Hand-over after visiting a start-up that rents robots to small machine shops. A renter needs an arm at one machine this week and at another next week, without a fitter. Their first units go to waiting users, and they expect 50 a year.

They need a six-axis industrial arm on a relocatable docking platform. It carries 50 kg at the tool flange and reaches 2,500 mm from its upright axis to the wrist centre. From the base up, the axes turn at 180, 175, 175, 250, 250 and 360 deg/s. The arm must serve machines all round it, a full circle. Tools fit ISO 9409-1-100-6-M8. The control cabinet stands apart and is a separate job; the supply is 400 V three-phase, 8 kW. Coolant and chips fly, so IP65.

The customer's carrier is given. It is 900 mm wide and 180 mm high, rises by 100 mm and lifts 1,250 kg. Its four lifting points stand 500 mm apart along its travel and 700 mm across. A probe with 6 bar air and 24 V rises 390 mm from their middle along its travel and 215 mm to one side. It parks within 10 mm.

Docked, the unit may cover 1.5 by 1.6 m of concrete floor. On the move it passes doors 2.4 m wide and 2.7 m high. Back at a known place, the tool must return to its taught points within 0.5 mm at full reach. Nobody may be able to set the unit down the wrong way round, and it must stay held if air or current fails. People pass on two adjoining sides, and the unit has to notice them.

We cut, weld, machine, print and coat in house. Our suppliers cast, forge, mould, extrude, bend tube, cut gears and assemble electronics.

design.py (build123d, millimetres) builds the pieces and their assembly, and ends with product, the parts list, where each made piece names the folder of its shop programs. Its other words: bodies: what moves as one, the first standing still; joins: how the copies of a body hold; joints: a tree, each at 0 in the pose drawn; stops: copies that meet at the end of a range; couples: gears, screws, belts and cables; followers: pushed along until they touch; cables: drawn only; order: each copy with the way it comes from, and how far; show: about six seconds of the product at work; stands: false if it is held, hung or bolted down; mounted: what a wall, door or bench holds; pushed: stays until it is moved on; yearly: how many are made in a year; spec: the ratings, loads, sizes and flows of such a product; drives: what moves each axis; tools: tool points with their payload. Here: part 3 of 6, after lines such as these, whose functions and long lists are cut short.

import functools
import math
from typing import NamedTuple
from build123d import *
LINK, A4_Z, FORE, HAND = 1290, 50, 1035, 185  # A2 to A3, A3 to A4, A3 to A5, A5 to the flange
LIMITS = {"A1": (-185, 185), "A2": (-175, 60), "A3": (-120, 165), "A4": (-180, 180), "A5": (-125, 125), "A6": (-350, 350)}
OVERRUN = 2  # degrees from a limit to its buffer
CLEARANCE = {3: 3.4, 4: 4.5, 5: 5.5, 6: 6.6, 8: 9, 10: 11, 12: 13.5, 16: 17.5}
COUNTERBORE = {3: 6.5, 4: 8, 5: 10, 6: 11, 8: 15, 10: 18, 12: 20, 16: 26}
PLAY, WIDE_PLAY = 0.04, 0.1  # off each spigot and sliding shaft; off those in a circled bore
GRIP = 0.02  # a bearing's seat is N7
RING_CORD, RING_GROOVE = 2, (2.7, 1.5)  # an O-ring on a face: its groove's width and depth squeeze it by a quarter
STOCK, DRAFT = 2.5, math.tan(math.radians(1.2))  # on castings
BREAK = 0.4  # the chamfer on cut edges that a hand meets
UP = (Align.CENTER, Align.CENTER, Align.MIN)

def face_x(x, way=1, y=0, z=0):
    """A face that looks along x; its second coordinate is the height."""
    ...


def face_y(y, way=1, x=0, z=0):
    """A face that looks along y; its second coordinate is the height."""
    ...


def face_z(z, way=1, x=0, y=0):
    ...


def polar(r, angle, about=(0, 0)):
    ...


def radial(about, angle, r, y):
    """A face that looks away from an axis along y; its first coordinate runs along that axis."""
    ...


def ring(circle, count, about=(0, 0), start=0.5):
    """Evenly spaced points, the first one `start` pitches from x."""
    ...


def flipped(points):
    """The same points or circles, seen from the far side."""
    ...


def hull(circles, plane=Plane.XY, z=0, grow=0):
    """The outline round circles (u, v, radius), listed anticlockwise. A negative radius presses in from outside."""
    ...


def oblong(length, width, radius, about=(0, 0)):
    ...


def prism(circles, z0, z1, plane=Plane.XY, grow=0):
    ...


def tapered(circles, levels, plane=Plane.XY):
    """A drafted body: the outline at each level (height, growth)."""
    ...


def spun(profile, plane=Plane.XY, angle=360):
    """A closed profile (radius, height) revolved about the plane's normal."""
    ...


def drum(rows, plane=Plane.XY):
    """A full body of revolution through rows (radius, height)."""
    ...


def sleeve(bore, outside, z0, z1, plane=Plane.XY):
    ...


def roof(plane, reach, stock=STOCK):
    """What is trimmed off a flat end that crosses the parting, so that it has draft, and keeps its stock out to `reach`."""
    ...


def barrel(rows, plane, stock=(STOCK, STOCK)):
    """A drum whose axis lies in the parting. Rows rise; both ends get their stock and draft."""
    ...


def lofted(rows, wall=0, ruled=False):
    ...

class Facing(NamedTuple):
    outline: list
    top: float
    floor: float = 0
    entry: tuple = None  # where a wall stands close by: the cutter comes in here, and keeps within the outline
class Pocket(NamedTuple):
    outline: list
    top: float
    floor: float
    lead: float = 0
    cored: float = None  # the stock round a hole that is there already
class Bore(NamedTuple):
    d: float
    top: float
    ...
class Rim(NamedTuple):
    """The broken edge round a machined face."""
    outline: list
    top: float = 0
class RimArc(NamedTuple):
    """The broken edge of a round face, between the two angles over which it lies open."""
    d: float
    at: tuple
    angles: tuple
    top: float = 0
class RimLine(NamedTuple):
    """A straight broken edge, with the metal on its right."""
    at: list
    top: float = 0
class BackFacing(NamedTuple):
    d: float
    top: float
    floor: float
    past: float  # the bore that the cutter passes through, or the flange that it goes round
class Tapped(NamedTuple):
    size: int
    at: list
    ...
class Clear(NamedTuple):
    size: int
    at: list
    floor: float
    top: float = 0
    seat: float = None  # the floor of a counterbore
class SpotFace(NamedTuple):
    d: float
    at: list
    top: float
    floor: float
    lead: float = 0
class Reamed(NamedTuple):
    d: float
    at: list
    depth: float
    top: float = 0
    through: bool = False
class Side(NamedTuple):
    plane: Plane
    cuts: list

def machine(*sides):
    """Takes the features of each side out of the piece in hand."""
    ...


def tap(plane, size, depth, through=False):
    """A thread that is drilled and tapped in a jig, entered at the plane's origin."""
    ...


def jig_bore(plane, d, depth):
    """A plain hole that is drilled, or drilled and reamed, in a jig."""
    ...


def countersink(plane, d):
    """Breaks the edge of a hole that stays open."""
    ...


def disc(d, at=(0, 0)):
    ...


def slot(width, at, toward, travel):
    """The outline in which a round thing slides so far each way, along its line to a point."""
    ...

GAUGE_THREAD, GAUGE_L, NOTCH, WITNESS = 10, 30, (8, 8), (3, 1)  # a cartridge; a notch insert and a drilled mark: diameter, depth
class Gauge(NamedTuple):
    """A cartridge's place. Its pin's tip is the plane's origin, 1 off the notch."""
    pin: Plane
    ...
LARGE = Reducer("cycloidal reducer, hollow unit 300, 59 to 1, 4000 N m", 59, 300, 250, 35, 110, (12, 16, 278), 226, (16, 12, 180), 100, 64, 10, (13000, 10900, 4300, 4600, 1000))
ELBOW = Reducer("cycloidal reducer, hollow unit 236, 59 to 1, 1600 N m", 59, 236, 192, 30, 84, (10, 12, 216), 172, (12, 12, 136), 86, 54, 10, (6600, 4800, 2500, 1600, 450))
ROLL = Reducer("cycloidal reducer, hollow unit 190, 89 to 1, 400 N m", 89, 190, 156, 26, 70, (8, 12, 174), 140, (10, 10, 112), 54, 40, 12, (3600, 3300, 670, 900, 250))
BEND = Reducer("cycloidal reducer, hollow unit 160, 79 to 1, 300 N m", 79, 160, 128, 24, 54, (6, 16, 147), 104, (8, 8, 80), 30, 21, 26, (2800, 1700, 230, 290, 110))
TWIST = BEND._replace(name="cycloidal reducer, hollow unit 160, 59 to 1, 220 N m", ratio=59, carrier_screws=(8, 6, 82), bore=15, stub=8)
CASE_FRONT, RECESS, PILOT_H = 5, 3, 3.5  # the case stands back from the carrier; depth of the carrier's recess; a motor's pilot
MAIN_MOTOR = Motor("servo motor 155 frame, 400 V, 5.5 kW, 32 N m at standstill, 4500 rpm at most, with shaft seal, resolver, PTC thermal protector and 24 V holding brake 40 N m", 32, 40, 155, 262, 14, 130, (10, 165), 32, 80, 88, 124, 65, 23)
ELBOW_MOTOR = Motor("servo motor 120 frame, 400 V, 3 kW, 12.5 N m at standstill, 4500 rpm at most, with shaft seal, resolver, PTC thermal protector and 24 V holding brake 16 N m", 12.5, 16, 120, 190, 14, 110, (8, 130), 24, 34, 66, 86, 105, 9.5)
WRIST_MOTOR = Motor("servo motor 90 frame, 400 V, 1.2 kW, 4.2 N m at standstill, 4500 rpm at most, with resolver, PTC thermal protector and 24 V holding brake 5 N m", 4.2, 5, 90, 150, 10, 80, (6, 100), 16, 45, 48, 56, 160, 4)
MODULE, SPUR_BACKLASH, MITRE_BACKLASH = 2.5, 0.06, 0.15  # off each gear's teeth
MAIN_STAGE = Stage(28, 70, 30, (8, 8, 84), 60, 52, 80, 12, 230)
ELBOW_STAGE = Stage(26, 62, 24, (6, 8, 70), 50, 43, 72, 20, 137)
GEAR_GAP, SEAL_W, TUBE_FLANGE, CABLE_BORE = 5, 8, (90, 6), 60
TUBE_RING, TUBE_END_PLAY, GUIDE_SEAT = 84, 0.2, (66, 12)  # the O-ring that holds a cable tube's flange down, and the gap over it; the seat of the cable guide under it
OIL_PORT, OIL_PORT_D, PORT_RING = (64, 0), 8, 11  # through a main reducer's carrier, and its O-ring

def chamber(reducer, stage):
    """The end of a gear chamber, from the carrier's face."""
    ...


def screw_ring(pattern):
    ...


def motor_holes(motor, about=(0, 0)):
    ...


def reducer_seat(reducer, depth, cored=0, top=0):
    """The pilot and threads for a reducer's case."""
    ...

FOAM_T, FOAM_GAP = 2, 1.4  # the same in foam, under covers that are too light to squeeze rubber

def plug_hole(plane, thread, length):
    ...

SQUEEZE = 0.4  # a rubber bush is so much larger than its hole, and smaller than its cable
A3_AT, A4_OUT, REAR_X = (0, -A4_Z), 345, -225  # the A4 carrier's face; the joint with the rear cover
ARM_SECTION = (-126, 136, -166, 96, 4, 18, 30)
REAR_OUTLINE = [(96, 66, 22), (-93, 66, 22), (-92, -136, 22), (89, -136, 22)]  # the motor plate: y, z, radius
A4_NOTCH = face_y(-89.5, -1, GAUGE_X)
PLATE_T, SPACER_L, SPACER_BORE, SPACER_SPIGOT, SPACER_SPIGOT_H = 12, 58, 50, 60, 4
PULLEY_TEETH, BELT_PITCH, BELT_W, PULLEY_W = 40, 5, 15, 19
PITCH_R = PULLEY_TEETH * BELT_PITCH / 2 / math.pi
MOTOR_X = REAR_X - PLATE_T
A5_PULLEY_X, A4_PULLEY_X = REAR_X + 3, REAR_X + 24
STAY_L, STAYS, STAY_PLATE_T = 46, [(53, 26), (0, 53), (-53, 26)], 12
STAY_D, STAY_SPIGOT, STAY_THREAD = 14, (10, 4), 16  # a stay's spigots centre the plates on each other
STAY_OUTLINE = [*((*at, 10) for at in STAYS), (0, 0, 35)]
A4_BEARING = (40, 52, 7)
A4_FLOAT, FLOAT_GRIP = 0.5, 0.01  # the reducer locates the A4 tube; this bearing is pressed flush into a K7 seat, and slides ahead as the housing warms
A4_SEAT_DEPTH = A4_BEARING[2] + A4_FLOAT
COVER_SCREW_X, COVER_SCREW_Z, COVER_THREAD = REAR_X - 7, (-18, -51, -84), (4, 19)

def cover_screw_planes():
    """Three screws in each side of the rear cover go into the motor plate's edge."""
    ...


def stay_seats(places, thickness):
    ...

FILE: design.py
STAY_SIDE = Side(face_z(0, -1), [Bore(A4_BEARING[1] - FLOAT_GRIP, 0, -A4_SEAT_DEPTH, lead=0.5), Bore(A4_BEARING[1] - 4, -A4_SEAT_DEPTH, -STAY_PLATE_T - 0.5), *stay_seats([(u, -v) for u, v in STAYS], STAY_PLATE_T)])


def make_rear_bearing_plate():
    with BuildPart() as piece:
        add(prism(STAY_OUTLINE, 0, STAY_PLATE_T))
        machine(STAY_SIDE)
    return piece.part


def stay_profile(length):
    r, deep = (STAY_SPIGOT[0] - PLAY) / 2, STAY_SPIGOT[1]
    end = [(0, -deep), (r - 0.5, -deep), (r, 0.5 - deep), (r, 0), (STAY_D / 2, 0)]
    return end + [(radius, length - z) for radius, z in end[::-1]]


def stay_threads(length):
    return [(plane, 6, STAY_THREAD) for plane in (face_z(-STAY_SPIGOT[1], -1), face_z(length + STAY_SPIGOT[1]))]


def make_stay(length):
    with BuildPart() as stay:
        add(spun(stay_profile(length)))
        for thread in stay_threads(length):
            tap(*thread)
    return stay.part


REAR_WALL = 5
REAR_ROWS = [(REAR_X + STOCK, *ARM_SECTION), (-260, -125, 135, -165, 95, 4, 18, 30), (-385, -119, 127, -159, 84, 4, 17, 30), (-478, -104, 110, -148, 64, 4, 14, 30), (-490, -94, 100, -138, 54, 4, 12, 22)]


@functools.cache
def rear_cover_casting():
    return lofted(REAR_ROWS, ruled=True)


@functools.cache
def rear_cover_room():
    rows = [(-250, *REAR_ROWS[1][1:]), REAR_ROWS[2], (-476, *REAR_ROWS[3][1:]), (REAR_ROWS[4][0] + REAR_WALL, -97, 103, -141, 57, 4, 12, 22)]
    with BuildPart() as room:
        add(lofted(rows, REAR_WALL, ruled=True))
        add(prism(REAR_OUTLINE, -256, REAR_X + 8, face_x(0), grow=-2))
    return room.part


FOAM_REBATE = (4.3, FOAM_GAP)  # for the cover's gasket: width and depth
REAR_COVER_SIDE = Side(face_x(REAR_X), [Facing(oblong(276, 276, 20, (5, -35)), 4), Pocket([(u, v, r + 0.3) for u, v, r in REAR_OUTLINE], 0, -PLATE_T - 0.5, cored=3),
                                        Pocket([(u, v, r + FOAM_REBATE[0]) for u, v, r in REAR_OUTLINE], 0, -FOAM_REBATE[1], cored=FOAM_REBATE[0])])
COUNTERSINK = 9  # for M4


def rear_gasket_flat():
    with BuildSketch() as flat:
        add(Face(hull(REAR_OUTLINE, grow=FOAM_REBATE[0] - 0.3)))
        add(Face(hull(REAR_OUTLINE)), mode=Mode.SUBTRACT)
    return flat.sketch


def make_rear_cover():
    with BuildPart() as cover:
        add(rear_cover_casting())
        add(rear_cover_room(), mode=Mode.SUBTRACT)
        machine(REAR_COVER_SIDE)
        for plane in cover_screw_planes():
            r = CLEARANCE[COVER_THREAD[0]] / 2
            add(drum([(r, -24), (r, r - COUNTERSINK / 2), (COUNTERSINK / 2 + 3, 3)], plane), mode=Mode.SUBTRACT)
    return cover.part


# ---------------------------------------------------------------- forearm and wrist, in the arm's frame
WRIST_X, FLANGE_T, FOREARM_BORE, FOREARM_FLOOR = 745, 16, 92, 16  # the joint between tube and wrist body
FOREARM = [(88, A4_OUT - RECESS), (87, 364), (81, 402), (77, 520), (76, 712), (92, 724), (92, WRIST_X)]
FLANGE_BREAK = 0.5  # round the wrist body's flange
WRIST_SCREWS, CENTRING = (8, 10, 168), (140, 8)  # the bearing plate centres tube and wrist: diameter, depth in each


@functools.cache
def forearm_casting():
    return barrel(FOREARM, face_x(0))


@functools.cache
def forearm_room():
    floor = A4_OUT + FOREARM_FLOOR + STOCK
    return drum([(FOREARM_BORE / 2, A4_OUT - 20), (FOREARM_BORE / 2, floor), (70, floor), (71, 402), (68, 520), (67, 712), (67, WRIST_X + 20)], face_x(0))


def forearm_sides():
    floor = -RECESS - FOREARM_FLOOR
    rear = Side(face_x(A4_OUT - RECESS, -1), [Facing(disc(180), 6), Bore(ROLL.carrier, 0, -RECESS, lead=0.5, cored=FOREARM_BORE), BackFacing(134, floor, floor - 5, FOREARM_BORE),
                                              Clear(ROLL.carrier_screws[0], screw_ring(ROLL.carrier_screws), floor - 3)])
    front = Side(face_x(WRIST_X), [Facing(disc(188), 6), Bore(CENTRING[0], 0, -CENTRING[1], lead=0.5, cored=134), BackFacing(153, -FLANGE_T, -FLANGE_T - 18, 184), Clear(WRIST_SCREWS[0], screw_ring(WRIST_SCREWS), -FLANGE_T - 18)])
    return rear, front


def make_forearm_tube():
    with BuildPart() as tube:
        add(forearm_casting())
        add(forearm_room(), mode=Mode.SUBTRACT)
        machine(*forearm_sides())
        jig_bore(A4_NOTCH, *NOTCH)
    return tube.part


MOUNTING = 50  # from a mitre gear's back to the apex of its cone
WRIST_BELTS, BELT_SLACK, BELT_BACK = (650, 500), 1, 1.17  # lengths for A5 and A6; what an idler takes up; from pitch line to back
A5_CROSS_X, A6_CROSS_X = (FORE - (length - BELT_SLACK - PULLEY_TEETH * BELT_PITCH) / 2 for length in WRIST_BELTS)
IDLER_D, IDLER_HUB, IDLER_THROW, IDLER_AT = 37, 25, 4, 95  # an eccentric roller on each belt's back, so far from A5
A5_OUT, NOSE_Y, COVER_Y, NOSE_R = 34, 22, 92, 90
A5_BELT_Y, A6_BELT_Y = COVER_Y + 2, COVER_Y + 23
A5_BEARING, CROSS_BEARING = (25, 42, 9), (15, 32, 9)
WRIST_ROWS = [  # as the link's, then how far top and bottom fall away to let the swivel housing by
    (WRIST_X - 10, -93, 112, -93, 93, 3, 3, 80, 0), (790, -90, 112, -92, 92, 3, 3, 72, 2), (850, -62, 108, -90, 90, 3, 3, 44, 22),
    (885, -24, 104, -90, 90, 3, 3, 22, 54), (922, 6, 104, -89, 89, 2, 3, 12, 68), (950, 27, 104, -88, 88, 2, 3, 10, 56), (FORE - 5, 40, 104, -86, 86, 2, 3, 10, 40)]
WRIST_COVER, COVER_TOP, COVER_RIDGE, COVER_SLOPE = [(FORE, 0, 88), (A5_CROSS_X + 4, 0, 66)], 16, 148, 7  # outline, how far it draws in, ridge, slope of its facets
WRIST_COVER_SCREWS = [(x, way * z) for x, z in (polar(76, 45, (FORE, 0)), (FORE - 75, 69), (FORE - 145, 62), (A5_CROSS_X + 10, 55)) for way in (1, -1)]
CARRIER_OUTLINE, CARRIER_TOP = [(A6_CROSS_X, 0, 38), (A5_CROSS_X, 0, 38)], COVER_Y - 1
CARRIER_LEDGE = (6, 8)  # it carries the sealant all round: how far it reaches past the pocket, and its thickness
CARRIER_SCREWS = [((A5_CROSS_X + A6_CROSS_X) / 2, z) for z in (27, -27)]


def idler_centre(cross_x, side):
    """Behind A5 and above the forearm's line."""
    span = FORE - cross_x
    sag = math.sqrt(2 * BELT_SLACK * IDLER_AT * (span - IDLER_AT) / span)
    return IDLER_AT, side * round(PITCH_R + BELT_BACK + IDLER_D / 2 - sag, 1)


IDLERS = [idler_centre(A5_CROSS_X, 1), idler_centre(A6_CROSS_X, -1)]
IDLER_SCREWS = [(FORE - u - IDLER_THROW, z) for u, z in IDLERS]
PLATE_PIN, PLATE_PIN_AT = (4, 12), face_y(CENTRING[0] / 2, 1, 0, CENTRING[1] + 2.5)  # it keeps the front bearing plate from turning
SWIVEL_R, A5_STOP = 82, LIMITS["A5"][1] + OVERRUN / 2  # the swivel housing's barrel meets a buffer at each end of A5
WRIST_BUFFER, WRIST_BUFFER_AT = (25, 10), 138  # diameter and height; how far along the barrel
A5_MARK = (90, 61, 31)  # angle, radius, y
A5_GAUGE = Gauge(radial((FORE, 0), A5_MARK[0], A5_MARK[1] + 1, A5_MARK[2]), NOSE_R - A5_MARK[1] - 1, 11)
# The mitre gears run in oil, in two closed rooms: the wrist body's, and the swivel housing's with the reducers of A5 and A6. A4 and A5 turn either plug of each up to fill, or down to drain.
# Half filled, a room rises by 0.2 bar when it is warm, and its shaft seals hold 0.5.
TAPER_PLUG, WRIST_PLUGS = (10, 1), [face_z(way * 92, way, 778, -15) for way in (1, -1)]
WRIST_PLUG_HOLE, SWIVEL_PLUG_HOLE = ((*TAPER_PLUG, 23), 28), ((*TAPER_PLUG, 15), 20)
WRIST_MOUTHS = [(plane.offset(-0.8), TAPER_PLUG[0]) for plane in WRIST_PLUGS]
A5_TUBE_SEAL, CROSS_SEAL, SHAFT_SEAL, PIVOT_SEAL = (25, 40, 7), (15, 26, 7), (12, 18, 3), (15, 21, 3)
PLATE_RING = CENTRING[0] - 2 * RING_CORD  # this O-ring seals the room, and holds the front bearing plate back against the forearm


def a5_buffer_planes():
    return [Plane(Pos(FORE, 0, 0) * Rot(0, way * A5_STOP, 0) * face_z(-way * (SWIVEL_R + WRIST_BUFFER[1]), way, WRIST_BUFFER_AT).location) for way in (1, -1)]


def wrist_threads():
    return [*((plane, 6, 10, False) for plane in a5_buffer_planes()), A5_GAUGE.thread()]

@functools.cache
def wrist_casting():
    with BuildPart() as casting:
        add(lofted(WRIST_ROWS, ruled=True))
        add(barrel([(NOSE_R, NOSE_Y), (NOSE_R, COVER_Y + 8)], face_y(0, 1, FORE)))
        add(tapered(WRIST_COVER, [(-COVER_Y - 10, 0), (-86, 0), (-60, -26)], face_y(0, -1)))
        add([roof(face_y(COVER_Y, 1, 900), 92), roof(face_x(WRIST_X, -1), 94)], mode=Mode.SUBTRACT)
        for way, buffer in zip((1, -1), a5_buffer_planes()):  # room for the barrel while the buffer gives, and the buffer's boss
            add(drum([(SWIVEL_R - 18, 98), (SWIVEL_R + 2, 118), (SWIVEL_R + 2, 190)], Plane(Pos(FORE, 0, 0) * Rot(0, 90 + way * (A5_STOP + 3), 0))), mode=Mode.SUBTRACT)
            add(tapered(oblong(26, 28, 6), [(0, 1.5), (70, 0)], face_z(0, -way, buffer.origin.X - 3)).split(buffer, Keep.BOTTOM))
    return casting.part


@functools.cache
def wrist_rooms():
    recess, cored = BEND.flange / 2 + 1 - STOCK, BEND.pilot / 2 - STOCK
    seat = A5_OUT + BEND.seat - STOCK
    with BuildPart() as gears:
        add(drum([(66, WRIST_X - 15), (66, 764), (37, 796), (37, 800)], face_x(0)))
        add(prism(CARRIER_OUTLINE, -COVER_Y, CARRIER_LEDGE[1] - MOUNTING, face_y(0, -1), grow=CARRIER_LEDGE[0]), mode=Mode.SUBTRACT)
        add(lofted([(770, -76, 28, -72, 72, 3, 3, 44), (800, -72, 28, -72, 72, 3, 3, 40), (846, -50, 28, -56, 56, 3, 3, 30), (872, -27, 28, -32, 32, 2, 2, 20)], ruled=True))
        add(prism(CARRIER_OUTLINE, -COVER_Y - 15, -MOUNTING - STOCK, face_y(0, -1), grow=-STOCK))
        add(drum([(30, 10), (30, 60)], face_y(0, 1, A5_CROSS_X)))
    return gears.part, drum([(recess, NOSE_Y - 15), (recess, seat), (cored, seat), (cored, COVER_Y + 15)], face_y(0, 1, FORE))


def cover_half_width(x):
    (front, _, large), (rear, _, small) = WRIST_COVER
    slant = math.asin((large - small) / (front - rear))
    return large / math.cos(slant) - (front - x) * math.tan(slant)


def wrist_sides():
    seat = A5_OUT + BEND.seat
    rear = Side(face_x(WRIST_X, -1), [Facing(oblong(200, 196, 40), 6), Bore(CENTRING[0], 0, -CENTRING[1], lead=0.5, cored=132), Tapped(WRIST_SCREWS[0], screw_ring(WRIST_SCREWS), 16),
                                      Pocket(slot(PLATE_PIN[0] + 0.6, (CENTRING[0] / 2, 0), (0, 0), 3), 0, -5.5)])
    ledge = MOUNTING - COVER_Y
    flanks = [RimLine(flipped([(x, way * cover_half_width(x)) for x in (FORE - 27, FORE - 104)[::way]])) for way in (1, -1)]
    outer = Side(face_y(COVER_Y), [Facing(flipped([(FORE, 0, 94), (WRIST_X + 30, 0, 80)]), 6), RimArc(2 * NOSE_R, (-FORE, 0), (72, 288)), *flanks, Pocket(flipped(CARRIER_OUTLINE), 0, ledge, 0.5),
                                   Bore(68, ledge, 18 - COVER_Y, (-A5_CROSS_X, 0), cored=60), Bore(56, ledge, 14 - COVER_Y, (-A6_CROSS_X, 0)),
                                   Tapped(8, flipped(CARRIER_SCREWS), 14, ledge), Tapped(6, flipped(WRIST_COVER_SCREWS), 10), Tapped(6, flipped(IDLER_SCREWS), 13)])
    inner = Side(face_y(seat, -1, FORE), [Bore(2 * NOSE_R + 2, seat - NOSE_Y + 6, seat - NOSE_Y, cored=BEND.flange - 4), Bore(BEND.flange + 2, seat - NOSE_Y, 0, cored=BEND.pilot - 6),
                                          RimArc(2 * NOSE_R, (0, 0), (-173, 173), seat - NOSE_Y), *reducer_seat(BEND, COVER_Y - seat + 0.5, BEND.pilot - 6)])
    return rear, outer, inner


def make_wrist_body():
    with BuildPart() as body:
        add(wrist_casting())
        for room in wrist_rooms():
            add(room, mode=Mode.SUBTRACT)
        machine(*wrist_sides())
        chamfer(body.faces().filter_by(Plane.YZ).sort_by(Axis.X)[0].outer_wire().edges(), FLANGE_BREAK)
        for thread in wrist_threads():
            tap(*thread)
        for plane in WRIST_PLUGS:
            plug_hole(plane, *WRIST_PLUG_HOLE)
        for mouth in WRIST_MOUTHS:
            countersink(*mouth)
    return body.part


def wrist_cover_body(wall=0):
    body = tapered(WRIST_COVER, [(STOCK + wall / 5 - COVER_Y, -wall), (-COVER_Y - 16, -wall - 1.5), (-COVER_RIDGE - 2, -wall - COVER_TOP)], face_y(0, -1))
    for way in (1, -1):
        body = body.split(Plane(Pos(0, COVER_RIDGE - wall, 0) * Rot(way * COVER_SLOPE, 0, 0) * face_y(0).location), Keep.BOTTOM)
    return body


@functools.cache
def wrist_cover_room():
    with BuildPart() as room:
        add(wrist_cover_body(REAR_WALL))
        for at in WRIST_COVER_SCREWS:
            add(drum([(8.5, COVER_Y - 5), (10, COVER_RIDGE)], face_y(0, 1, *at)), mode=Mode.SUBTRACT)
    return room.part


WRIST_COVER_SEAT = 12


def wrist_cover_sides():
    """Each screw's head sits in a notch that opens outward."""
    outward = lambda u, v: math.degrees(math.atan2(v, u - FORE)) if u > FORE else math.copysign(90, v)
    notches = [Pocket(flipped([(*polar(out, outward(*at), at), 6) for out in (0.3, 14)]), COVER_RIDGE - COVER_Y - 4, WRIST_COVER_SEAT) for at in WRIST_COVER_SCREWS]
    rim = Rim([(u, v, r - 0.2) for u, v, r in WRIST_COVER])
    return Side(face_y(COVER_Y, -1), [Facing([(u, v, r + 8) for u, v, r in WRIST_COVER], 6.5), rim]), Side(face_y(COVER_Y), [*notches, Clear(6, flipped(WRIST_COVER_SCREWS), 0, WRIST_COVER_SEAT)])


def wrist_gasket_flat():
    with BuildSketch() as flat:
        add(Face(hull(flipped(WRIST_COVER), grow=-0.5)))
        add(Face(hull(flipped(WRIST_COVER), grow=-REAR_WALL)), mode=Mode.SUBTRACT)
        with Locations(*flipped(WRIST_COVER_SCREWS)):
            Circle(8.5)
            Circle(CLEARANCE[6] / 2, mode=Mode.SUBTRACT)
    return flat.sketch


def make_wrist_cover():
    with BuildPart() as cover:
        add(wrist_cover_body())
        add(wrist_cover_room(), mode=Mode.SUBTRACT)
        joint, (plane, (*notches, holes)) = wrist_cover_sides()
        add([prism(notch.outline, notch.floor, notch.top, plane) for notch in notches], mode=Mode.SUBTRACT)
        chamfer(cover.edges(Select.NEW), BREAK)
        machine(joint, Side(plane, [holes]))
    return cover.part


def front_plate_profile():
    r, deep, top = (CENTRING[0] - WIDE_PLAY) / 2, 2 * CENTRING[1], A5_CROSS_X - MOUNTING - WRIST_X + CENTRING[1]
    seat, floor = (A5_BEARING[1] - GRIP) / 2, top - A5_BEARING[2]
    rim, seal, sunk = deep - RING_GROOVE[1], A5_TUBE_SEAL[1] / 2, A5_TUBE_SEAL[2] + 0.5
    return [(seal + 0.5, 0), (r - 0.5, 0), (r, 0.5), (r, rim - 0.3), (r - 0.3, rim), (64, rim), (64, deep), (30, deep), (30, top - 1), (seat + 0.5, top - 1), (seat, top - 1.5), (seat, floor),
            (seat - 2.5, floor), (seat - 2.5, sunk), (seal, sunk), (seal, 0.5)]


# A plate on three long stays carries the A6 shaft just behind its gear, and takes that gear's thrust.
LONG_STAY_L, LONG_STAYS, SHAFT_BEARING = 70, [(41, 13), (0, 42), (-41, 13)], (12, 24, 6)
STAY_WASHER = (6.2, 10, 1)  # DIN 7603 A, of copper: the stays' screws pass through the wall of the oil room
SHAFT_PLATE_X = WRIST_X + CENTRING[1] + LONG_STAY_L
GEAR_SHIM = (12, 18, 0.5)  # chosen at assembly, to set that gear's mesh
SHAFT_PLATE_T = A6_CROSS_X - MOUNTING - GEAR_SHIM[2] - 1 - SHAFT_PLATE_X
SHAFT_PLATE_OUTLINE = [*((*at, 9) for at in LONG_STAYS), (0, 0, 16)]
SHAFT_PLATE_SIDE = Side(face_z(SHAFT_PLATE_T), [Bore(SHAFT_BEARING[1] - GRIP, 0, 1 - SHAFT_BEARING[2], lead=0.5), Bore(SHAFT_BEARING[1] - 3, 1 - SHAFT_BEARING[2], -SHAFT_PLATE_T - 0.5)])
SHAFT_PLATE_BACK = Side(face_z(0, -1), stay_seats([(u, -v) for u, v in LONG_STAYS], SHAFT_PLATE_T))
FRONT_PLATE_SIDE = Side(face_z(2 * CENTRING[1]), stay_seats(LONG_STAYS, 2 * CENTRING[1]))


def make_front_bearing_plate():
    with BuildPart() as piece:
        add(spun(front_plate_profile()))
        machine(FRONT_PLATE_SIDE)
        jig_bore(PLATE_PIN_AT, PLATE_PIN[0], 10)
    return piece.part


def make_shaft_bearing_plate():
    with BuildPart() as piece:
        add(prism(SHAFT_PLATE_OUTLINE, 0, SHAFT_PLATE_T))
        machine(SHAFT_PLATE_SIDE, SHAFT_PLATE_BACK)
    return piece.part


def carrier_sides():
    _, outside, width = CROSS_BEARING
    length, axes = CARRIER_TOP - MOUNTING, [(x, 0) for x in (A5_CROSS_X, A6_CROSS_X)]
    seal = -width - CROSS_SEAL[2] - 1
    bores = [bore for at in flipped(axes) for bore in (Bore(outside - GRIP, 0, -width, at, lead=0.5), Bore(CROSS_SEAL[1], -width, seal, at, lead=0.5), Bore(CROSS_SEAL[1] - 3, seal, width - length - 0.5, at))]
    top = Side(face_y(CARRIER_TOP), [*bores, Clear(8, flipped(CARRIER_SCREWS), -length, 0, -13)])
    return top, Side(face_y(MOUNTING, -1), [Bore(outside - GRIP, 0, -width, at, lead=0.5) for at in axes])


def make_bevel_carrier():
    with BuildPart() as carrier:
        add(prism(CARRIER_OUTLINE, -CARRIER_TOP, -MOUNTING, face_y(0, -1), grow=-PLAY / 2))
        machine(*carrier_sides())
    return carrier.part


# ---------------------------------------------------------------- swivel housing and tool flange, about A5
A6_OUT, SWIVEL_CAP_Y, SWIVEL_Y = HAND - 15, -96, NOSE_Y - 2
A6_SEAT = A6_OUT - TWIST.seat
SWIVEL_HUB = [(70, SWIVEL_CAP_Y), (82, -80), (88, -56), (88, SWIVEL_Y - 5)]
SWIVEL_ROWS = [(0, -88, 13, -84, 84, 3, 2, 26), (55, -100, 19, -73, 73, 4, 2, 32), (100, -92, 19, -60, 60, 4, 2, 36), (132, -64, 16, -44, 44, 3, 2, 30)]
SWIVEL_BARREL = [(50, 95), (62, 98), (SWIVEL_R, 119), (SWIVEL_R, A6_SEAT)]
SWIVEL_MOUTH, SWIVEL_CAP, SWIVEL_CAP_SCREWS, SWIVEL_FLOOR = 102, 138, (6, 4, 122), 10
ISO_FLANGE = (125, 100, 63, 8)  # ISO 9409-1-100-6-M8: outside, hole circle, recess, pin
FLANGE_TURN = 15  # the ISO holes lie between the carrier's screws
SWIVEL_PLUGS = [radial((0, 0), 101, 88, -31), radial((0, 0), 70, 85.5, -66)]
A5_NOTCH, A6_MARK = radial((0, 0), *A5_MARK), face_z(SWIVEL_R, 1, A6_SEAT - 5)
INPUT_BEARING, INPUT_BEARING_X, BEARING_BOSS = (15, 28, 7), MOUNTING + 5, (42, MOUNTING + 2, MOUNTING + 16)  # behind the last mitre gear; its boss: diameter, from, to


@functools.cache
def swivel_casting():
    with BuildPart() as casting:
        add(barrel(SWIVEL_HUB, face_y(0)))
        add(barrel([(59, 0), (59, A5_OUT + RECESS)], face_y(0)))
        add(lofted(SWIVEL_ROWS, ruled=True))
        add(drum([*SWIVEL_BARREL[:-1], (SWIVEL_BARREL[-1][0], A6_SEAT + 10)], face_x(0)) - roof(face_x(A6_SEAT), 82) - roof(face_x(SWIVEL_BARREL[0][1] + 1.5, -1), 50, 0))
    return casting.part


@functools.cache
def swivel_room():
    floor, mouth, cored = A5_OUT - SWIVEL_FLOOR - STOCK, SWIVEL_MOUTH / 2 - STOCK, TWIST.pilot / 2 - STOCK
    with BuildPart() as room:
        add(drum([(mouth, SWIVEL_CAP_Y - 18), (mouth, -80), (70, -74), (78, -54), (78, 4), (74, 8), (53, 8), (50, floor), (30, floor), (30, A5_OUT + 18)], face_y(0)))
        add(lofted([(40, -74, 11, -60, 60, 2, 2, 20), (98, -72, 11, -44, 44, 2, 2, 24), (118, -50, 11, -34, 34, 2, 2, 20)], ruled=True))
        add(drum([(19, 103), (54, 108), (cored, 116), (cored, A6_SEAT + 18)], face_x(0)))
        add(drum([(BEARING_BOSS[0] / 2, x) for x in BEARING_BOSS[1:]], face_x(0)), mode=Mode.SUBTRACT)
    return room.part


def swivel_sides():
    size, seat = BEND.carrier_screws[0], SWIVEL_CAP_Y - A5_OUT + SWIVEL_FLOOR
    inner = Side(face_y(A5_OUT + RECESS), [Facing(disc(122), 5), Bore(BEND.carrier, 0, -RECESS, lead=0.5, cored=60), Clear(size, screw_ring(BEND.carrier_screws), -RECESS - SWIVEL_FLOOR, -RECESS)])
    outer = Side(face_y(SWIVEL_CAP_Y, -1), [Bore(SWIVEL_CAP + 4, 6, 0, cored=SWIVEL_MOUTH - 6), Bore(SWIVEL_MOUTH, 0, -18, lead=0.5, cored=SWIVEL_MOUTH - 6), Tapped(SWIVEL_CAP_SCREWS[0], screw_ring(SWIVEL_CAP_SCREWS), 10),
                                            SpotFace(18, screw_ring(BEND.carrier_screws), seat + STOCK + 1, seat)])
    (_, outside, width), shoulder = INPUT_BEARING, INPUT_BEARING_X - A6_SEAT
    bearing = [Bore(outside + 0.4, A6_INPUT_X - A6_SEAT, shoulder + width), Bore(outside - GRIP, shoulder + width, shoulder, fine=True), Bore(outside - 4, shoulder, BEARING_BOSS[1] - A6_SEAT - 0.5)]
    front = Side(face_x(A6_SEAT), [Facing(disc(168), 6), *reducer_seat(TWIST, TWIST.length - TWIST.seat + 2, TWIST.pilot - 6), *bearing])
    return inner, outer, front


def make_swivel_housing():
    with BuildPart() as housing:
        add(swivel_casting())
        add(swivel_room(), mode=Mode.SUBTRACT)
        machine(*swivel_sides())
        for plane in SWIVEL_PLUGS:
            plug_hole(plane, *SWIVEL_PLUG_HOLE)
        jig_bore(A5_NOTCH, *NOTCH)
        jig_bore(A6_MARK, *WITNESS)
    return housing.part


SWIVEL_CAP_T = 11
SWIVEL_CAP_SIDE = Side(face_z(-SWIVEL_CAP_T, -1), [Clear(SWIVEL_CAP_SCREWS[0], screw_ring(SWIVEL_CAP_SCREWS), -SWIVEL_CAP_T, 0, -6)])


def swivel_cap_profile():
    r, spigot, top, seat = SWIVEL_CAP / 2, (SWIVEL_MOUTH - WIDE_PLAY) / 2, -SWIVEL_CAP_Y - MOUNTING, (CROSS_BEARING[1] - GRIP) / 2
    floor = top - CROSS_BEARING[2]
    return [(0, -SWIVEL_CAP_T), (r - 3, -SWIVEL_CAP_T), (r, 3 - SWIVEL_CAP_T), (r, 0), (spigot, 0), (spigot, 4.5), (spigot - 0.5, 5), (26, 5), (22, 9), (22, top - 1), (seat + 0.5, top - 1), (seat, top - 1.5),
            (seat, floor), (seat - 2, floor), (seat - 2, floor - 3), (0, floor - 3)]


def make_swivel_cap():
    with BuildPart() as cap:
        add(spun(swivel_cap_profile()))
        machine(SWIVEL_CAP_SIDE)
    return cap.part


FLANGE_H = HAND - A6_OUT
FLANGE_MARK = face_y(ISO_FLANGE[0] / 2, 1, 0, 3)
TOOL_SIDE = Side(face_z(FLANGE_H), [Tapped(8, ring(ISO_FLANGE[1], 6, start=0), 10), Reamed(ISO_FLANGE[3], [polar(ISO_FLANGE[1] / 2, 90)], 8),
                                    Clear(TWIST.carrier_screws[0], ring(TWIST.carrier_screws[2], 6, start=0.5 + FLANGE_TURN / 60), -FLANGE_H, 0, -9)])


def tool_flange_profile():
    r, recess, pilot = (ISO_FLANGE[0] - PLAY) / 2, ISO_FLANGE[2] / 2, TWIST.carrier / 2
    return [(0, 0), (pilot, 0), (pilot, 0.5 - RECESS), (pilot + 0.5, -RECESS), (r, -RECESS), (r, FLANGE_H - 1), (r - 1, FLANGE_H), (recess + 0.3, FLANGE_H), (recess, FLANGE_H - 0.3), (recess, FLANGE_H - 6), (0, FLANGE_H - 6)]


def make_tool_flange():
    with BuildPart() as flange:
        add(spun(tool_flange_profile()))
        machine(TOOL_SIDE)
        jig_bore(FLANGE_MARK, *WITNESS)
    return flange.part


# ---------------------------------------------------------------- keys, shafts and gears, all
KEYS = {12: (4, 4, 2.5), 15: (5, 5, 3), 16: (5, 5, 3), 24: (8, 7, 4), 25: (8, 5, 2.2), 30: (8, 5, 2.2), 32: (10, 8, 5), 40: (12, 6, 2.9)}  # DIN 6885: width, height, depth in the shaft; low keys in the hollow shafts fill the hubs' standard keyways
KEY_L, KEY_GAP, SET_SCREW = 16, 0.3, (5, 6)
END_THREADS = {MAIN_MOTOR: (12, 28), ELBOW_MOTOR: (8, 19)}  # DIN 332 D in the motors' shafts: size, depth
RUN, COLLAR = 0.05, 4  # running clearance within bought units; a motor shaft's shoulder stands so far off the flange
PRESSURE_ANGLE = math.radians(20)


def key_top(d):
    return d / 2 - KEYS[d][2] + KEYS[d][1]


def key_body(d, z=0, length=KEY_L):
    """Every key lies toward +x of a shaft along z."""
    width, _, depth = KEYS[d]
    return prism([(0, way * (length - width) / 2, width / 2) for way in (-1, 1)], d / 2 - depth, key_top(d), face_x(0, 1, 0, z))


def keyed_bore(d, z0, z1, screw_z=None):
    """Takes a bore, its keyway and the thread for a set screw out of the hub in hand."""
    add(drum([(d / 2, z0), (d / 2, z1)]), mode=Mode.SUBTRACT)
    with Locations((0, 0, z0)):
        Box(key_top(d) + KEY_GAP, KEYS[d][0], z1 - z0, align=(Align.MIN, Align.CENTER, Align.MIN), mode=Mode.SUBTRACT)
    if screw_z is not None:
        add(drum([(SET_SCREW[0] / 2, 0), (SET_SCREW[0] / 2, 40)], face_x(0, 1, 0, screw_z)), mode=Mode.SUBTRACT)


@functools.cache
def make_key(width, height):
    with BuildPart() as key:
        with BuildSketch(Plane.YZ):
            SlotOverall(KEY_L, width, rotation=90)
        extrude(amount=height)
    return key.part


def half_tooth(module, teeth, r, backlash):
    """Half the angle of an involute tooth at radius r, in degrees."""
    base = module * teeth / 2 * math.cos(PRESSURE_ANGLE)
    involute = lambda angle: math.tan(angle) - angle
    return math.degrees((math.pi - 2 * backlash / module) / 2 / teeth + involute(PRESSURE_ANGLE) - involute(math.acos(min(base / r, 1))))


def spur_outline(teeth):
    """The reducers' maker supplies wheels and pinions as matched sets, case-hardened and ground."""
    pitch = MODULE * teeth / 2
    root, tip = pitch - 1.25 * MODULE, pitch + MODULE
    start = max(root, pitch * math.cos(PRESSURE_ANGLE))
    radii = [start + (tip - start) * t for t in (0, 0.12, 0.3, 0.6, 1)]
    edges = []
    for k in range(teeth):
        middle = 360 * k / teeth
        flank = lambda side, r, turn=0: polar(r, middle + turn + side * half_tooth(MODULE, teeth, r, SPUR_BACKLASH))
        for side in (-1, 1):
            edges += [Edge.make_three_point_arc(*(flank(side, r) for r in run)) for run in (radii[:3], radii[2:])]
            if root < start:
                edges.append(Edge.make_line(flank(side, root), flank(side, start)))
        edges.append(Edge.make_three_point_arc(flank(-1, tip), polar(tip, middle), flank(1, tip)))
        edges.append(Edge.make_three_point_arc(flank(1, root), polar(root, middle + 180 / teeth), flank(-1, root, 360 / teeth)))
    return Face(Wire(edges))


def gear_radius(teeth):
    return MODULE * (teeth / 2 + 1)


def wheel_profile(reducer, stage):
    """One recess takes the eccentric shaft's end, the other the screws' heads."""
    size, _, circle = stage.wheel_screws
    bore, pilot, deep, r = reducer.bore / 2, reducer.shaft / 2, reducer.stub - GEAR_GAP, gear_radius(stage.wheel)
    heads, floor = (circle + COUNTERBORE[size] + 3) / 2, stage.width - size - 1
    return [(r, 0), (r, stage.width), (heads, stage.width), (heads, floor), (bore, floor), (bore, deep), (pilot, deep), (pilot, 0.5), (pilot + 0.5, 0)]


def gear_wheel(reducer, stage):
    with BuildPart() as wheel:
        extrude(spur_outline(stage.wheel), stage.width, dir=(0, 0, 1))
        add(drum(wheel_profile(reducer, stage)[2:]), mode=Mode.SUBTRACT)
        machine(Side(face_z(stage.width), [Clear(stage.wheel_screws[0], screw_ring(stage.wheel_screws), -stage.width)]))
    return wheel.part


def make_main_wheel():
    return gear_wheel(LARGE, MAIN_STAGE)


def make_elbow_wheel():
    return gear_wheel(ELBOW, ELBOW_STAGE)


def pinion_seat(motor):
    """In the motor's frame: where the head of the screw bears that draws the pinion against the shaft's shoulder."""
    return -motor.stub - 1 - 0.75 * END_THREADS[motor][0]


def pinion(reducer, stage, motor):
    end, hub = reducer.length + GEAR_GAP - 1 - stage.motor_at, motor.shaft / 2 + 12
    teeth_end = end + stage.width + 2
    with BuildPart() as piece:
        extrude(Pos(0, 0, end) * spur_outline(stage.pinion), teeth_end - end, dir=(0, 0, 1))
        add(drum([(hub, teeth_end), (hub, -COLLAR - 1), (hub - 1, -COLLAR)]))
        keyed_bore(motor.shaft, -motor.stub - 1, 0)
        add(drum([(motor.shaft / 2, -COLLAR - 0.5), (motor.shaft / 2 + 0.5, -COLLAR)]), mode=Mode.SUBTRACT)
        machine(Side(face_z(0, -1), [Clear(END_THREADS[motor][0], [(0, 0)], motor.stub, -end, -pinion_seat(motor))]))
    return piece.part


def make_main_pinion():
    return pinion(LARGE, MAIN_STAGE, MAIN_MOTOR)


def make_elbow_pinion():
    return pinion(ELBOW, ELBOW_STAGE, ELBOW_MOTOR)


def tube_end(reducer, stage):
    return chamber(reducer, stage) + 16


def tube_profile(reducer, stage):
    """The flange lies under the carrier, with an O-ring; the far end runs in the shaft seal. Both mouths are eased for the cables."""
    bore, r, flange, low = stage.tube_bore / 2, stage.tube / 2, (TUBE_FLANGE[0] - WIDE_PLAY) / 2, -TUBE_FLANGE[1]
    end, step = tube_end(reducer, stage), -RING_GROOVE[1]
    return [(bore + 2, low), (flange - 0.5, low), (flange, low + 0.5), (flange, step), (TUBE_RING / 2, step), (TUBE_RING / 2, -TUBE_END_PLAY), (r, -TUBE_END_PLAY), (r, end - 3), (r - 1, end), (bore + 1, end), (bore, end - 1), (bore, low + 2)]


def round_piece(profile):
    with BuildPart() as piece:
        add(spun(profile))
    return piece.part


def make_main_cable_tube():
    return round_piece(tube_profile(LARGE, MAIN_STAGE))


def make_elbow_cable_tube():
    return round_piece(tube_profile(ELBOW, ELBOW_STAGE))


class Shaft(NamedTuple):
    """Its ends and keys are measured along the axis on which it lies."""
    d: float
    bore: float
    start: float
    end: float
    keys: tuple
    seat: tuple = ()  # for a needle bearing or a seal in each end, clear of the keyway: diameter, depth from the start, depth from the end
    screws: tuple = ()  # set screws through its wall
    collar: tuple = ()  # diameter, from, to
    tapped: bool = False  # in its end, for the screw that keeps a pulley on


MITRE_MODULE, MITRE_KEY, A5_MITRE, A6_MITRE = 2, 10, 30, 24  # the key's middle from the gear's back; teeth
A6_MOTOR_X, COUPLING, CROSS_END = MOTOR_X - SPACER_L, (40, 44), MOUNTING - 27
COUPLING_X = A6_MOTOR_X + WRIST_MOTOR.stub + 1  # its middle
HK1212, HK1512, HK2520 = (12, 18, 12, 2, 17), (15, 21, 12, 2, 20), (25, 32, 20, 2.5, 26)  # bore, outside, width, needle, needles
CUP_GRIP = 0.03  # a drawn cup is so much larger than its seat
GUIDE_BUSH_L, GUIDE_BUSH_X, BUSH_SCREW = 20, (110, 440), (4, 5)  # the bushes keep the long A6 shaft from whirling
PAST_KEY = PULLEY_W + 11  # a drawn cup takes its roundness from its seat, so the rear ones lie this deep, where the wall is whole
A4_TUBE = Shaft(40, 28, A4_PULLEY_X, A4_OUT - 25, (A4_PULLEY_X + PULLEY_W / 2, A4_OUT - ROLL.length - ROLL.stub / 2), (HK2520[1], PAST_KEY + HK2520[2], HK2520[2] + 1))
A5_TUBE = Shaft(25, 16, A5_PULLEY_X, A5_CROSS_X - CROSS_END, (A5_PULLEY_X + PULLEY_W / 2, A5_CROSS_X - MOUNTING + MITRE_KEY), (HK1212[1], PAST_KEY + HK1212[2], SHAFT_SEAL[2] + 1),
                tuple(x + GUIDE_BUSH_L / 2 for x in GUIDE_BUSH_X))
A6_SHAFT = Shaft(12, 0, COUPLING_X + 1, A6_CROSS_X - CROSS_END, (COUPLING_X + COUPLING[1] / 4, A6_CROSS_X - MOUNTING + MITRE_KEY))
A5_CROSS_SHAFT = Shaft(15, 0, CROSS_END, A5_BELT_Y + PULLEY_W, (MOUNTING - MITRE_KEY, A5_BELT_Y + PULLEY_W / 2), tapped=True)
A6_CROSS_SHAFT = Shaft(15, 0, CROSS_END, A6_BELT_Y + PULLEY_W, (MOUNTING - MITRE_KEY, A6_BELT_Y + PULLEY_W / 2), tapped=True)
PIVOT_SHAFT = Shaft(15, 0, -MOUNTING - CROSS_BEARING[2], A6_BELT_Y + PULLEY_W, (MITRE_KEY - MOUNTING, A6_BELT_Y + PULLEY_W / 2), tapped=True)
A6_INPUT_X = A6_OUT - TWIST.length - TWIST.stub
A6_INPUT_SHAFT = Shaft(15, 0, CROSS_END, A6_OUT - 20, (MOUNTING - MITRE_KEY, A6_INPUT_X + KEY_L / 2 + 0.5), collar=(19, INPUT_BEARING_X + INPUT_BEARING[2], A6_INPUT_X))
SHAFT_LEAD, PULLEY_THREAD, PULLEY_WASHER = 0.5, (6, 12), (6.4, 18, 1.6)


def shaft_profile(shaft):
    r, bore, c = shaft.d / 2, shaft.bore / 2, SHAFT_LEAD
    mouth = lambda k: [(shaft.seat[0] / 2 + c, 0), (shaft.seat[0] / 2, c), (shaft.seat[0] / 2, shaft.seat[k]), (bore, shaft.seat[k])] if bore else [(0, 0)]
    inside = [(radius, shaft.end - depth) for radius, depth in mouth(2)] + [(radius, shaft.start + depth) for radius, depth in mouth(1)[::-1]]
    d, low, high = shaft.collar or (0, 0, 0)
    collar = [(r, low), (d / 2, low), (d / 2, high), (r, high)] * bool(d)
    return [(r - c, shaft.start), (r, shaft.start + c), *collar, (r, shaft.end - c), (r - c, shaft.end), *inside]


def keyed_shaft(shaft):
    with BuildPart() as piece:
        add(spun(shaft_profile(shaft)))
        add([key_body(shaft.d, z) for z in shaft.keys], mode=Mode.SUBTRACT)
        for z in shaft.screws:
            tap(face_x(shaft.d / 2, 1, 0, z), BUSH_SCREW[0], shaft.d / 2, True)
        if shaft.tapped:
            tap(face_z(shaft.end), *PULLEY_THREAD)
    return piece.part


def make_a4_drive_tube():
    return keyed_shaft(A4_TUBE)


def make_a5_drive_tube():
    return keyed_shaft(A5_TUBE)


def make_a6_drive_shaft():
    return keyed_shaft(A6_SHAFT)


def make_a5_cross_shaft():
    return keyed_shaft(A5_CROSS_SHAFT)


def make_a6_cross_shaft():
    return keyed_shaft(A6_CROSS_SHAFT)


def make_pivot_shaft():
    return keyed_shaft(PIVOT_SHAFT)


def make_a6_input_shaft():
    return keyed_shaft(A6_INPUT_SHAFT)


BUSH_GROOVE = (14.4, GUIDE_BUSH_L / 2 - 2.2, GUIDE_BUSH_L / 2 + 2.2)  # for its set screw: diameter, from, to


def guide_bush_profile(groove=True):
    """It slides into the tube's raw bore."""
    (waist, low, high), bore, r, end = BUSH_GROOVE, A6_SHAFT.d / 2 + 0.1, A5_TUBE.bore / 2 - 0.1, GUIDE_BUSH_L
    neck = [(r, low), (waist / 2, low), (waist / 2, high), (r, high)] * groove
    return [(bore + 1, 0), (r - 0.5, 0), (r, 0.5), *neck, (r, end - 0.5), (r - 0.5, end), (bore + 1, end), (bore, end - 1), (bore, 1)]


def make_guide_bush():
    return round_piece(guide_bush_profile())


# ---------------------------------------------------------------- bought drive parts
def mitre_hub(teeth):
    return MITRE_MODULE * teeth / 2 - 8


@functools.cache
def make_mitre_gear(teeth, bore):
    """The back of its hub is z = 0."""
    m, r = MITRE_MODULE, MITRE_MODULE * teeth / 2
    virtual, toe, hub = teeth * math.sqrt(2), 0.7, mitre_hub(teeth)
    on_cone = lambda height, share=1: (share * (r + height / math.sqrt(2)), MOUNTING - share * (r - height / math.sqrt(2)))
    flank = []
    for height in (-1.25 * m, -0.5 * m, 0, 0.5 * m, 1.2 * m):
        radius = m * virtual / 2 + height
        along, across = polar(radius, 180 / virtual - half_tooth(m, virtual, radius, MITRE_BACKLASH))
        flank.append((along - m * virtual / 2, across))
    outline = flank + [(height, -across) for height, across in flank[::-1]]
    gap = Solid.make_loft([Wire.make_polygon([(on_cone(h, share)[0], share * v, on_cone(h, share)[1]) for h, v in outline]) for share in (1.05, toe - 0.05)], ruled=True)
    heel, front = on_cone(-2.2 * m), on_cone(-1.8 * m, toe)
    with BuildPart() as gear:
        add(spun([(0, 0), (bore / 2 + 2.5, 0), (bore / 2 + 2.5, 1), (hub, 1), (hub, heel[1]), heel, on_cone(m), on_cone(m, toe), front, (0, front[1])]))
        add([gap.rotate(Axis.Z, 360 * (k + 0.5) / teeth) for k in range(teeth)], mode=Mode.SUBTRACT)
        keyed_bore(bore, 0, MOUNTING, MITRE_KEY)
    return gear.part


PULLEY_R, PULLEY_FLANGE, PULLEY_HUB, GROOVE = PITCH_R - 0.57, (70, 1.5), 36, (3.1, 2.16)  # HTD 5M
A4_HUB, A5_HUB = (x - MOTOR_X - COLLAR for x in (A4_PULLEY_X, A5_PULLEY_X))  # the motors' pulleys reach back to the shafts' shoulders


def pulley_screw_z(hub):
    return -hub / 2 if hub else PULLEY_W / 2


@functools.cache
def make_pulley(bore, hub=0, flanged=True):
    """One pulley of each pair guides the belt; the other is plain, so that the belt slides on."""
    (rim, thick), (width, depth) = PULLEY_FLANGE if flanged else (0, 0), GROOVE
    with BuildPart() as pulley:
        with BuildSketch(Plane.XY.offset(thick)):
            Circle(PULLEY_R)
            with PolarLocations(PULLEY_R, PULLEY_TEETH):
                SlotOverall(2 * depth, width, mode=Mode.SUBTRACT)
        extrude(amount=PULLEY_W - 2 * thick)
        if flanged:
            with Locations((0, 0, 0), (0, 0, PULLEY_W - thick)):
                Cylinder(rim / 2, thick, align=UP)
        if hub:
            add(drum([(PULLEY_HUB / 2, -hub), (PULLEY_HUB / 2, 0)]))
        keyed_bore(bore, -hub, PULLEY_W, pulley_screw_z(hub))
    return pulley.part


@functools.cache
def make_belt(span, idler=None):
    """From a pulley at the origin to one on +x. Its teeth are left out"""
    wheels = [(0, 0, PITCH_R), (span, 0, PITCH_R)]
    if idler:
        wheels.insert(2 if idler[1] > 0 else 1, (*idler, -IDLER_D / 2 - BELT_BACK))
    with BuildPart() as belt:
        with BuildSketch(Plane.XY.offset((PULLEY_W - BELT_W) / 2)):
            add(Face(hull(wheels, grow=BELT_BACK)))
            add(Face(hull(wheels, grow=PULLEY_R - PITCH_R)), mode=Mode.SUBTRACT)
        extrude(amount=BELT_W, dir=(0, 0, 1))
    return belt.part


IDLER_SEAT = PULLEY_W - 6.5


def make_idler_hub():
    """A pin spanner turns it about its screw."""
    with BuildPart() as hub:
        Cylinder(IDLER_HUB / 2, PULLEY_W, align=UP)
        machine(Side(face_z(PULLEY_W), [Clear(6, [(IDLER_THROW, 0)], -PULLEY_W, 0, IDLER_SEAT - PULLEY_W), SpotFace(4, [(-7, 0)], 0, -6)]))
    return hub.part


def make_idler_roller():
    return round_piece(shielded_ring(IDLER_HUB / 2 + RUN, IDLER_D / 2, 1, PULLEY_W - 1))


def make_coupling():
    r, half = COUPLING[0] / 2, COUPLING[1] / 2
    with BuildPart() as coupling:
        add(drum([(r - 1, -half), (r, 1 - half), (r, -4), (r - 2, -4), (r - 2, 4), (r, 4), (r, half - 1), (r - 1, half)]))
        keyed_bore(WRIST_MOTOR.shaft, -half, 0, -half / 2)
        keyed_bore(A6_SHAFT.d, 0, half, half / 2)
    return coupling.part


@functools.cache
def make_spacer(bore, outside, length):
    return round_piece([(bore / 2 + 0.1, 0), (outside / 2, 0), (outside / 2, length), (bore / 2 + 0.1, length)])


def race(bearing):
    return (bearing[0] + 0.32 * (bearing[1] - bearing[0])) / 2


@functools.cache
def make_inner_ring(bearing):
    return round_piece([(bearing[0] / 2, 0), (race(bearing), 0), (race(bearing), bearing[2]), (bearing[0] / 2, bearing[2])])


def shielded_ring(bore, r, z0, z1):
    """A ball bearing's section, with its two sunk seals."""
    rim = r - 0.22 * (r - bore)
    return [(bore, z0 + 0.3), (rim, z0 + 0.3), (rim, z0), (r, z0), (r, z1), (rim, z1), (rim, z1 - 0.3), (bore, z1 - 0.3)]


@functools.cache
def make_outer_ring(bearing):
    return round_piece(shielded_ring(race(bearing) + RUN, bearing[1] / 2, 0, bearing[2]))


@functools.cache
def make_needle_cup(bearing):
    bore, outside, width, needle, _ = bearing
    with BuildPart() as cup:
        Cylinder((outside + CUP_GRIP) / 2, width)
        fillet(cup.edges().filter_by(GeomType.CIRCLE), 0.8)
        Cylinder(outside / 2 - 1, width - 2, mode=Mode.SUBTRACT)
        Cylinder(bore / 2 + 0.2 * needle, width, mode=Mode.SUBTRACT)
    return cup.part


@functools.cache
def make_needles(bearing):
    bore, _, width, needle, count = bearing
    middle = (bore + needle) / 2
    with BuildPart() as needles:
        add(sleeve(2 * middle - 0.4 * needle, 2 * middle + 0.5 * needle, 1.1 - width / 2, width / 2 - 1.1))  # the cage
        with PolarLocations(middle, count):
            Cylinder(needle / 2 - 0.01, width - 2.6 - 0.4 * needle)
    return needles.part


def lip_seal(r, outside, width, z=0, bite=0):
    """The air side is at z; the lip bears on the shaft toward the oil."""
    h = outside - r
    section = [(0.9, 0), (1, 0.1), (1, 0.9), (0.9, 1), (0.72, 1), (0.72, 0.3), (0.3, 0.3), (0.34, 0.95), (0.2, 0.95), (-bite / h, 0.72), (0.18, 0.3), (0.18, 0)]
    return round_piece([(r + a * h, z + b * width) for a, b in section])


@functools.cache
def make_shaft_seal(shaft, outside, width=SEAL_W):
    return lip_seal(shaft / 2, (outside + SQUEEZE) / 2, width, bite=SQUEEZE)


WEB, SEAL_H, CORD, ECCENTRIC, INPUT_Z = 4, 6, 2.5, 1.5, 8  # within a reducer
INPUT_SEAL, INPUT_BOSS = (30, 40, 7), (48, 5)  # between A5's oil and the belts; its boss on the case: diameter, height

FACE_RINGS = {BEND: 94, TWIST: 40}  # O-rings in the carriers' faces: outside A5's screws, inside A6's


def main_bearings(unit):
    """Their two radii, their width, and where each begins."""
    outer, width = unit.carrier / 2 + 2, round(0.14 * unit.length)
    return outer - round(0.06 * unit.carrier), outer, width, CASE_FRONT + round(0.07 * unit.length) + 2, unit.length - WEB - 3 - width


def pin_ring(unit):
    """The radius on which the pins lie, and a pin's."""
    r = main_bearings(unit)[1] - 4
    return r, math.pi * r / (unit.ratio + 1) / 2


def disc_levels(unit):
    _, _, width, front, rear = main_bearings(unit)
    thick = (rear - front - width - 3) / 2
    return thick, (front + width + 1, rear - 1 - thick)


def carrier_posts(unit):
    inner, outer = unit.shaft / 2 + 9, main_bearings(unit)[0] - 2
    return ring(inner + outer, 6), 0.3 * (outer - inner)


def oil_holes(unit):
    """They open an oiled reducer to the room that it stands in."""
    return ring(unit.shaft + 28, 6, start=0)


def carrier_thread(unit):
    return 1.5 * unit.carrier_screws[0] + 4


def case_screw_seat(unit):
    return CASE_FRONT + unit.case_screws[0] + 0.5


@functools.cache
def make_reducer_case(unit):
    _, outer, width, front, rear = main_bearings(unit)
    (pins, pin), pilot, flange, seal, groove = pin_ring(unit), (unit.pilot - PLAY) / 2, unit.flange / 2, unit.carrier / 2 + SEAL_H, unit.seat + 5
    with BuildPart() as case:
        add(spun([(seal, CASE_FRONT), (flange, CASE_FRONT), (flange, unit.seat), (pilot, unit.seat), (pilot, groove), (pilot - 2, groove), (pilot - 2, groove + 3.3), (pilot, groove + 3.3),
                  (pilot, unit.length - 1), (pilot - 1, unit.length), (unit.shaft / 2 + RUN, unit.length), (unit.shaft / 2 + RUN, unit.length - WEB), (outer, unit.length - WEB),
                  (outer, rear), (pins, rear), (pins, front + width), (outer, front + width), (outer, front - 2), (seal, front - 2)]))
        with Locations((0, 0, front + width)), PolarLocations(pins, unit.ratio + 1):
            Cylinder(pin, rear - front - width, align=UP)
        if unit is BEND:
            top = unit.length + INPUT_BOSS[1]
            add(sleeve(INPUT_SEAL[1], INPUT_BOSS[0], unit.length, top))
            machine(Side(face_z(top), [Bore(INPUT_SEAL[1], 0, -INPUT_SEAL[2])]))
        elif unit is not ROLL:
            machine(Side(face_z(unit.length), [SpotFace(OIL_PORT_D, oil_holes(unit), 0, -WEB)]))
        size, places = unit.case_screws[0], screw_ring(unit.case_screws)
        scallops = [Pocket(slot(0.7 * COUNTERBORE[size], at, (0, 0), 0.3 * COUNTERBORE[size]), -CASE_FRONT, -case_screw_seat(unit)) for at in ring(unit.flange, len(places))]
        machine(Side(face_z(0, -1), [Clear(size, places, -unit.seat, -CASE_FRONT, -case_screw_seat(unit)), *scallops]))
    return case.part


@functools.cache
def make_reducer_carrier(unit):
    inner, _, width, front, rear = main_bearings(unit)
    (posts, post), r, journal, bore, end = carrier_posts(unit), (unit.carrier - PLAY) / 2, unit.shaft / 2 + RUN, unit.bore / 2 + 1, rear + width
    with BuildPart() as carrier:
        add(spun([(bore, 0), (r - 0.5, 0), (r, 0.5), (r, front - RUN), (inner, front - RUN), (inner, front + width), (journal, front + width), (journal, INPUT_Z - RUN), (bore, INPUT_Z - RUN)]))
        with Locations((0, 0, front + width)), Locations(*posts):
            Cylinder(post, rear - front - width, align=UP)
        add(spun([(journal, rear), (inner, rear), (inner, end + RUN), (inner + 4, end + RUN), (inner + 4, end + 2), (journal, end + 2)]))
        with Locations(*screw_ring(unit.carrier_screws)):
            Cylinder(unit.carrier_screws[0] / 2, carrier_thread(unit), align=UP, mode=Mode.SUBTRACT)
        ports = {LARGE: [OIL_PORT], BEND: oil_holes(unit)}.get(unit, [])
        for at, z0, z1 in [(at, 0, front + width) for at in ports] + [(at, rear, end + 2) for at in oil_holes(unit) if unit is not ROLL]:
            with Locations((*at, z0)):
                Cylinder(OIL_PORT_D / 2, z1 - z0, align=UP, mode=Mode.SUBTRACT)
        if unit in FACE_RINGS:
            add(sleeve(FACE_RINGS[unit], FACE_RINGS[unit] + 2 * RING_GROOVE[0], 0, RING_GROOVE[1]), mode=Mode.SUBTRACT)
    return carrier.part


@functools.cache
def make_reducer_disc(unit):
    """Drawn clear of pins and eccentric"""
    (pins, pin), (posts, post) = pin_ring(unit), carrier_posts(unit)
    r = pins - pin - ECCENTRIC - 0.2
    with BuildPart() as lobed:
        with BuildSketch():
            Circle(r)
            with PolarLocations(r + pin / 3, unit.ratio):
                Circle(1.3 * pin, mode=Mode.SUBTRACT)
            Circle(unit.shaft / 2 + 2 + 2 * ECCENTRIC + 0.2, mode=Mode.SUBTRACT)
            with Locations(*posts):
                Circle(post + ECCENTRIC + RUN, mode=Mode.SUBTRACT)
        extrude(amount=disc_levels(unit)[0])
    return lobed.part


WHEEL_THREAD, STAGES = 18, {LARGE: MAIN_STAGE, ELBOW: ELBOW_STAGE}
A5_INPUT_KEY = A5_BELT_Y + PULLEY_W / 2 - A5_OUT


@functools.cache
def make_reducer_input(unit):
    (thick, levels), end = disc_levels(unit), unit.length + unit.stub
    with BuildPart() as shaft:
        add(drum([(unit.shaft / 2, INPUT_Z), (unit.shaft / 2, end - 0.5), (unit.shaft / 2 - 0.5, end)]))
        with Locations((ECCENTRIC, 0, levels[0] - 1 + RUN), (-ECCENTRIC, 0, levels[1])):  # the cams locate it between the carrier's two plates
            Cylinder(unit.shaft / 2 + 2, thick + 1 - RUN, align=UP)
        add(drum([(unit.bore / 2, 0), (unit.bore / 2, end - 0.5), (unit.bore / 2 + 0.5, end)]), mode=Mode.SUBTRACT)
        if unit in STAGES:
            with Locations((0, 0, end - WHEEL_THREAD)), Locations(*screw_ring(STAGES[unit].wheel_screws)):
                Cylinder(STAGES[unit].wheel_screws[0] / 2, WHEEL_THREAD, align=UP, mode=Mode.SUBTRACT)
        elif unit is BEND:
            add(key_body(unit.shaft, A5_INPUT_KEY))
        else:
            keyed_bore(unit.bore, 0, end, end - unit.stub / 2)
    return shaft.part


@functools.cache
def make_reducer_bearing(unit):
    inner, outer, width, _, _ = main_bearings(unit)
    return round_piece([(inner + RUN, 0), (inner + 2.5, 0), *shielded_ring(inner + 2.5, outer, 0, width), (inner + 2.5, width), (inner + RUN, width)])


@functools.cache
def make_reducer_seal(unit):
    return lip_seal(unit.carrier / 2, unit.carrier / 2 + SEAL_H, main_bearings(unit)[3] - 2 - CASE_FRONT, CASE_FRONT)


@functools.cache
def make_reducer_o_ring(unit):
    with BuildPart() as o_ring:
        with Locations((0, 0, unit.seat + 6.65)):
            Torus((unit.pilot - PLAY + CORD) / 2 - 2, CORD / 2)
    return o_ring.part


def motor_inside(motor):
    """Radius of the frame's bore; radius and width of the bearings; the winding heads' length; where stack and rear bearing begin."""
    head = round(0.055 * motor.length)
    stack = motor.flange + 10 + head
    return motor_corner(motor) - 5, motor.shaft + 6, round(0.4 * (motor.shaft + 6)), head, stack, stack + motor.stack + head + 2


def motor_corner(motor):
    return round(motor.screws[1] / 2 - 0.8 * motor.screws[0] - 1)


def motor_plugs(motor):
    """Where the power cable and the resolver cable leave their plugs."""
    if motor is WRIST_MOTOR:
        return [face_z(motor.plugs, 1, x) for x in (18, -18)]
    return [face_z(motor.plugs, -1, way * round(0.14 * motor.frame), motor.frame / 2 + 20) for way in (-1, 1)]


@functools.cache
def make_motor_housing(motor):
    bore, bearing, width, head, stack, rear = motor_inside(motor)
    shield, journal, pilot = motor.flange + 8, motor.shaft / 2 + 3, (motor.pilot - PLAY) / 2
    with BuildPart() as housing:
        add(drum([(pilot - 0.5, -PILOT_H), (pilot, 0.5 - PILOT_H), (pilot, 0)]))
        add(prism(oblong(motor.frame, motor.frame, 8), 0, motor.flange))
        for z0, z1, less in ((motor.flange, stack, 0), (stack, rear, 1.5), (rear, motor.length, 0)):  # front shield, stator frame, rear shield
            with BuildSketch(Plane.XY.offset(z0)):
                Rectangle(motor.frame - 2 * less, motor.frame - 2 * less)
                Rectangle(2 * (motor_corner(motor) - less), 2 * (motor_corner(motor) - less), rotation=45, mode=Mode.INTERSECT)
            extrude(amount=z1 - z0)
        chamfer(housing.faces().sort_by(Axis.Z)[-1].edges(), 3)
        if motor is MAIN_MOTOR:  # the heads of its tie screws
            with Locations(*((*at, motor.length) for at in ring(2 * motor_corner(motor) - 20, 4))):
                Cylinder(5, 6, align=UP)
        for plug, r in zip(motor_plugs(motor), (13, 11)):
            if motor is WRIST_MOTOR:
                add(drum([(r, -10), (r, -3), (r - 4, 0)], plug))
            else:
                add(drum([(r - 3, -62), (r, -59), (r, -32), (r + 1, -32), (r + 1, -14), (r - 1, -14), (r - 4, 0)], plug))
                add(drum([(r - 1.5, -32), (r - 1.5, 0)], face_y(plug.origin.Y, 1, plug.origin.X, plug.origin.Z + 46)))
        add(drum([(journal + 0.5, -PILOT_H), (journal + 0.5, shield - width), (bearing, shield - width), (bearing, shield), (bore, shield), (bore, rear), (bearing, rear), (bearing, rear + width),
                  (bore, rear + width), (bore, motor.length - 6)]), mode=Mode.SUBTRACT)
        machine(Side(face_z(motor.flange), [Clear(motor.screws[0], motor_holes(motor), -motor.flange)]))
    return housing.part
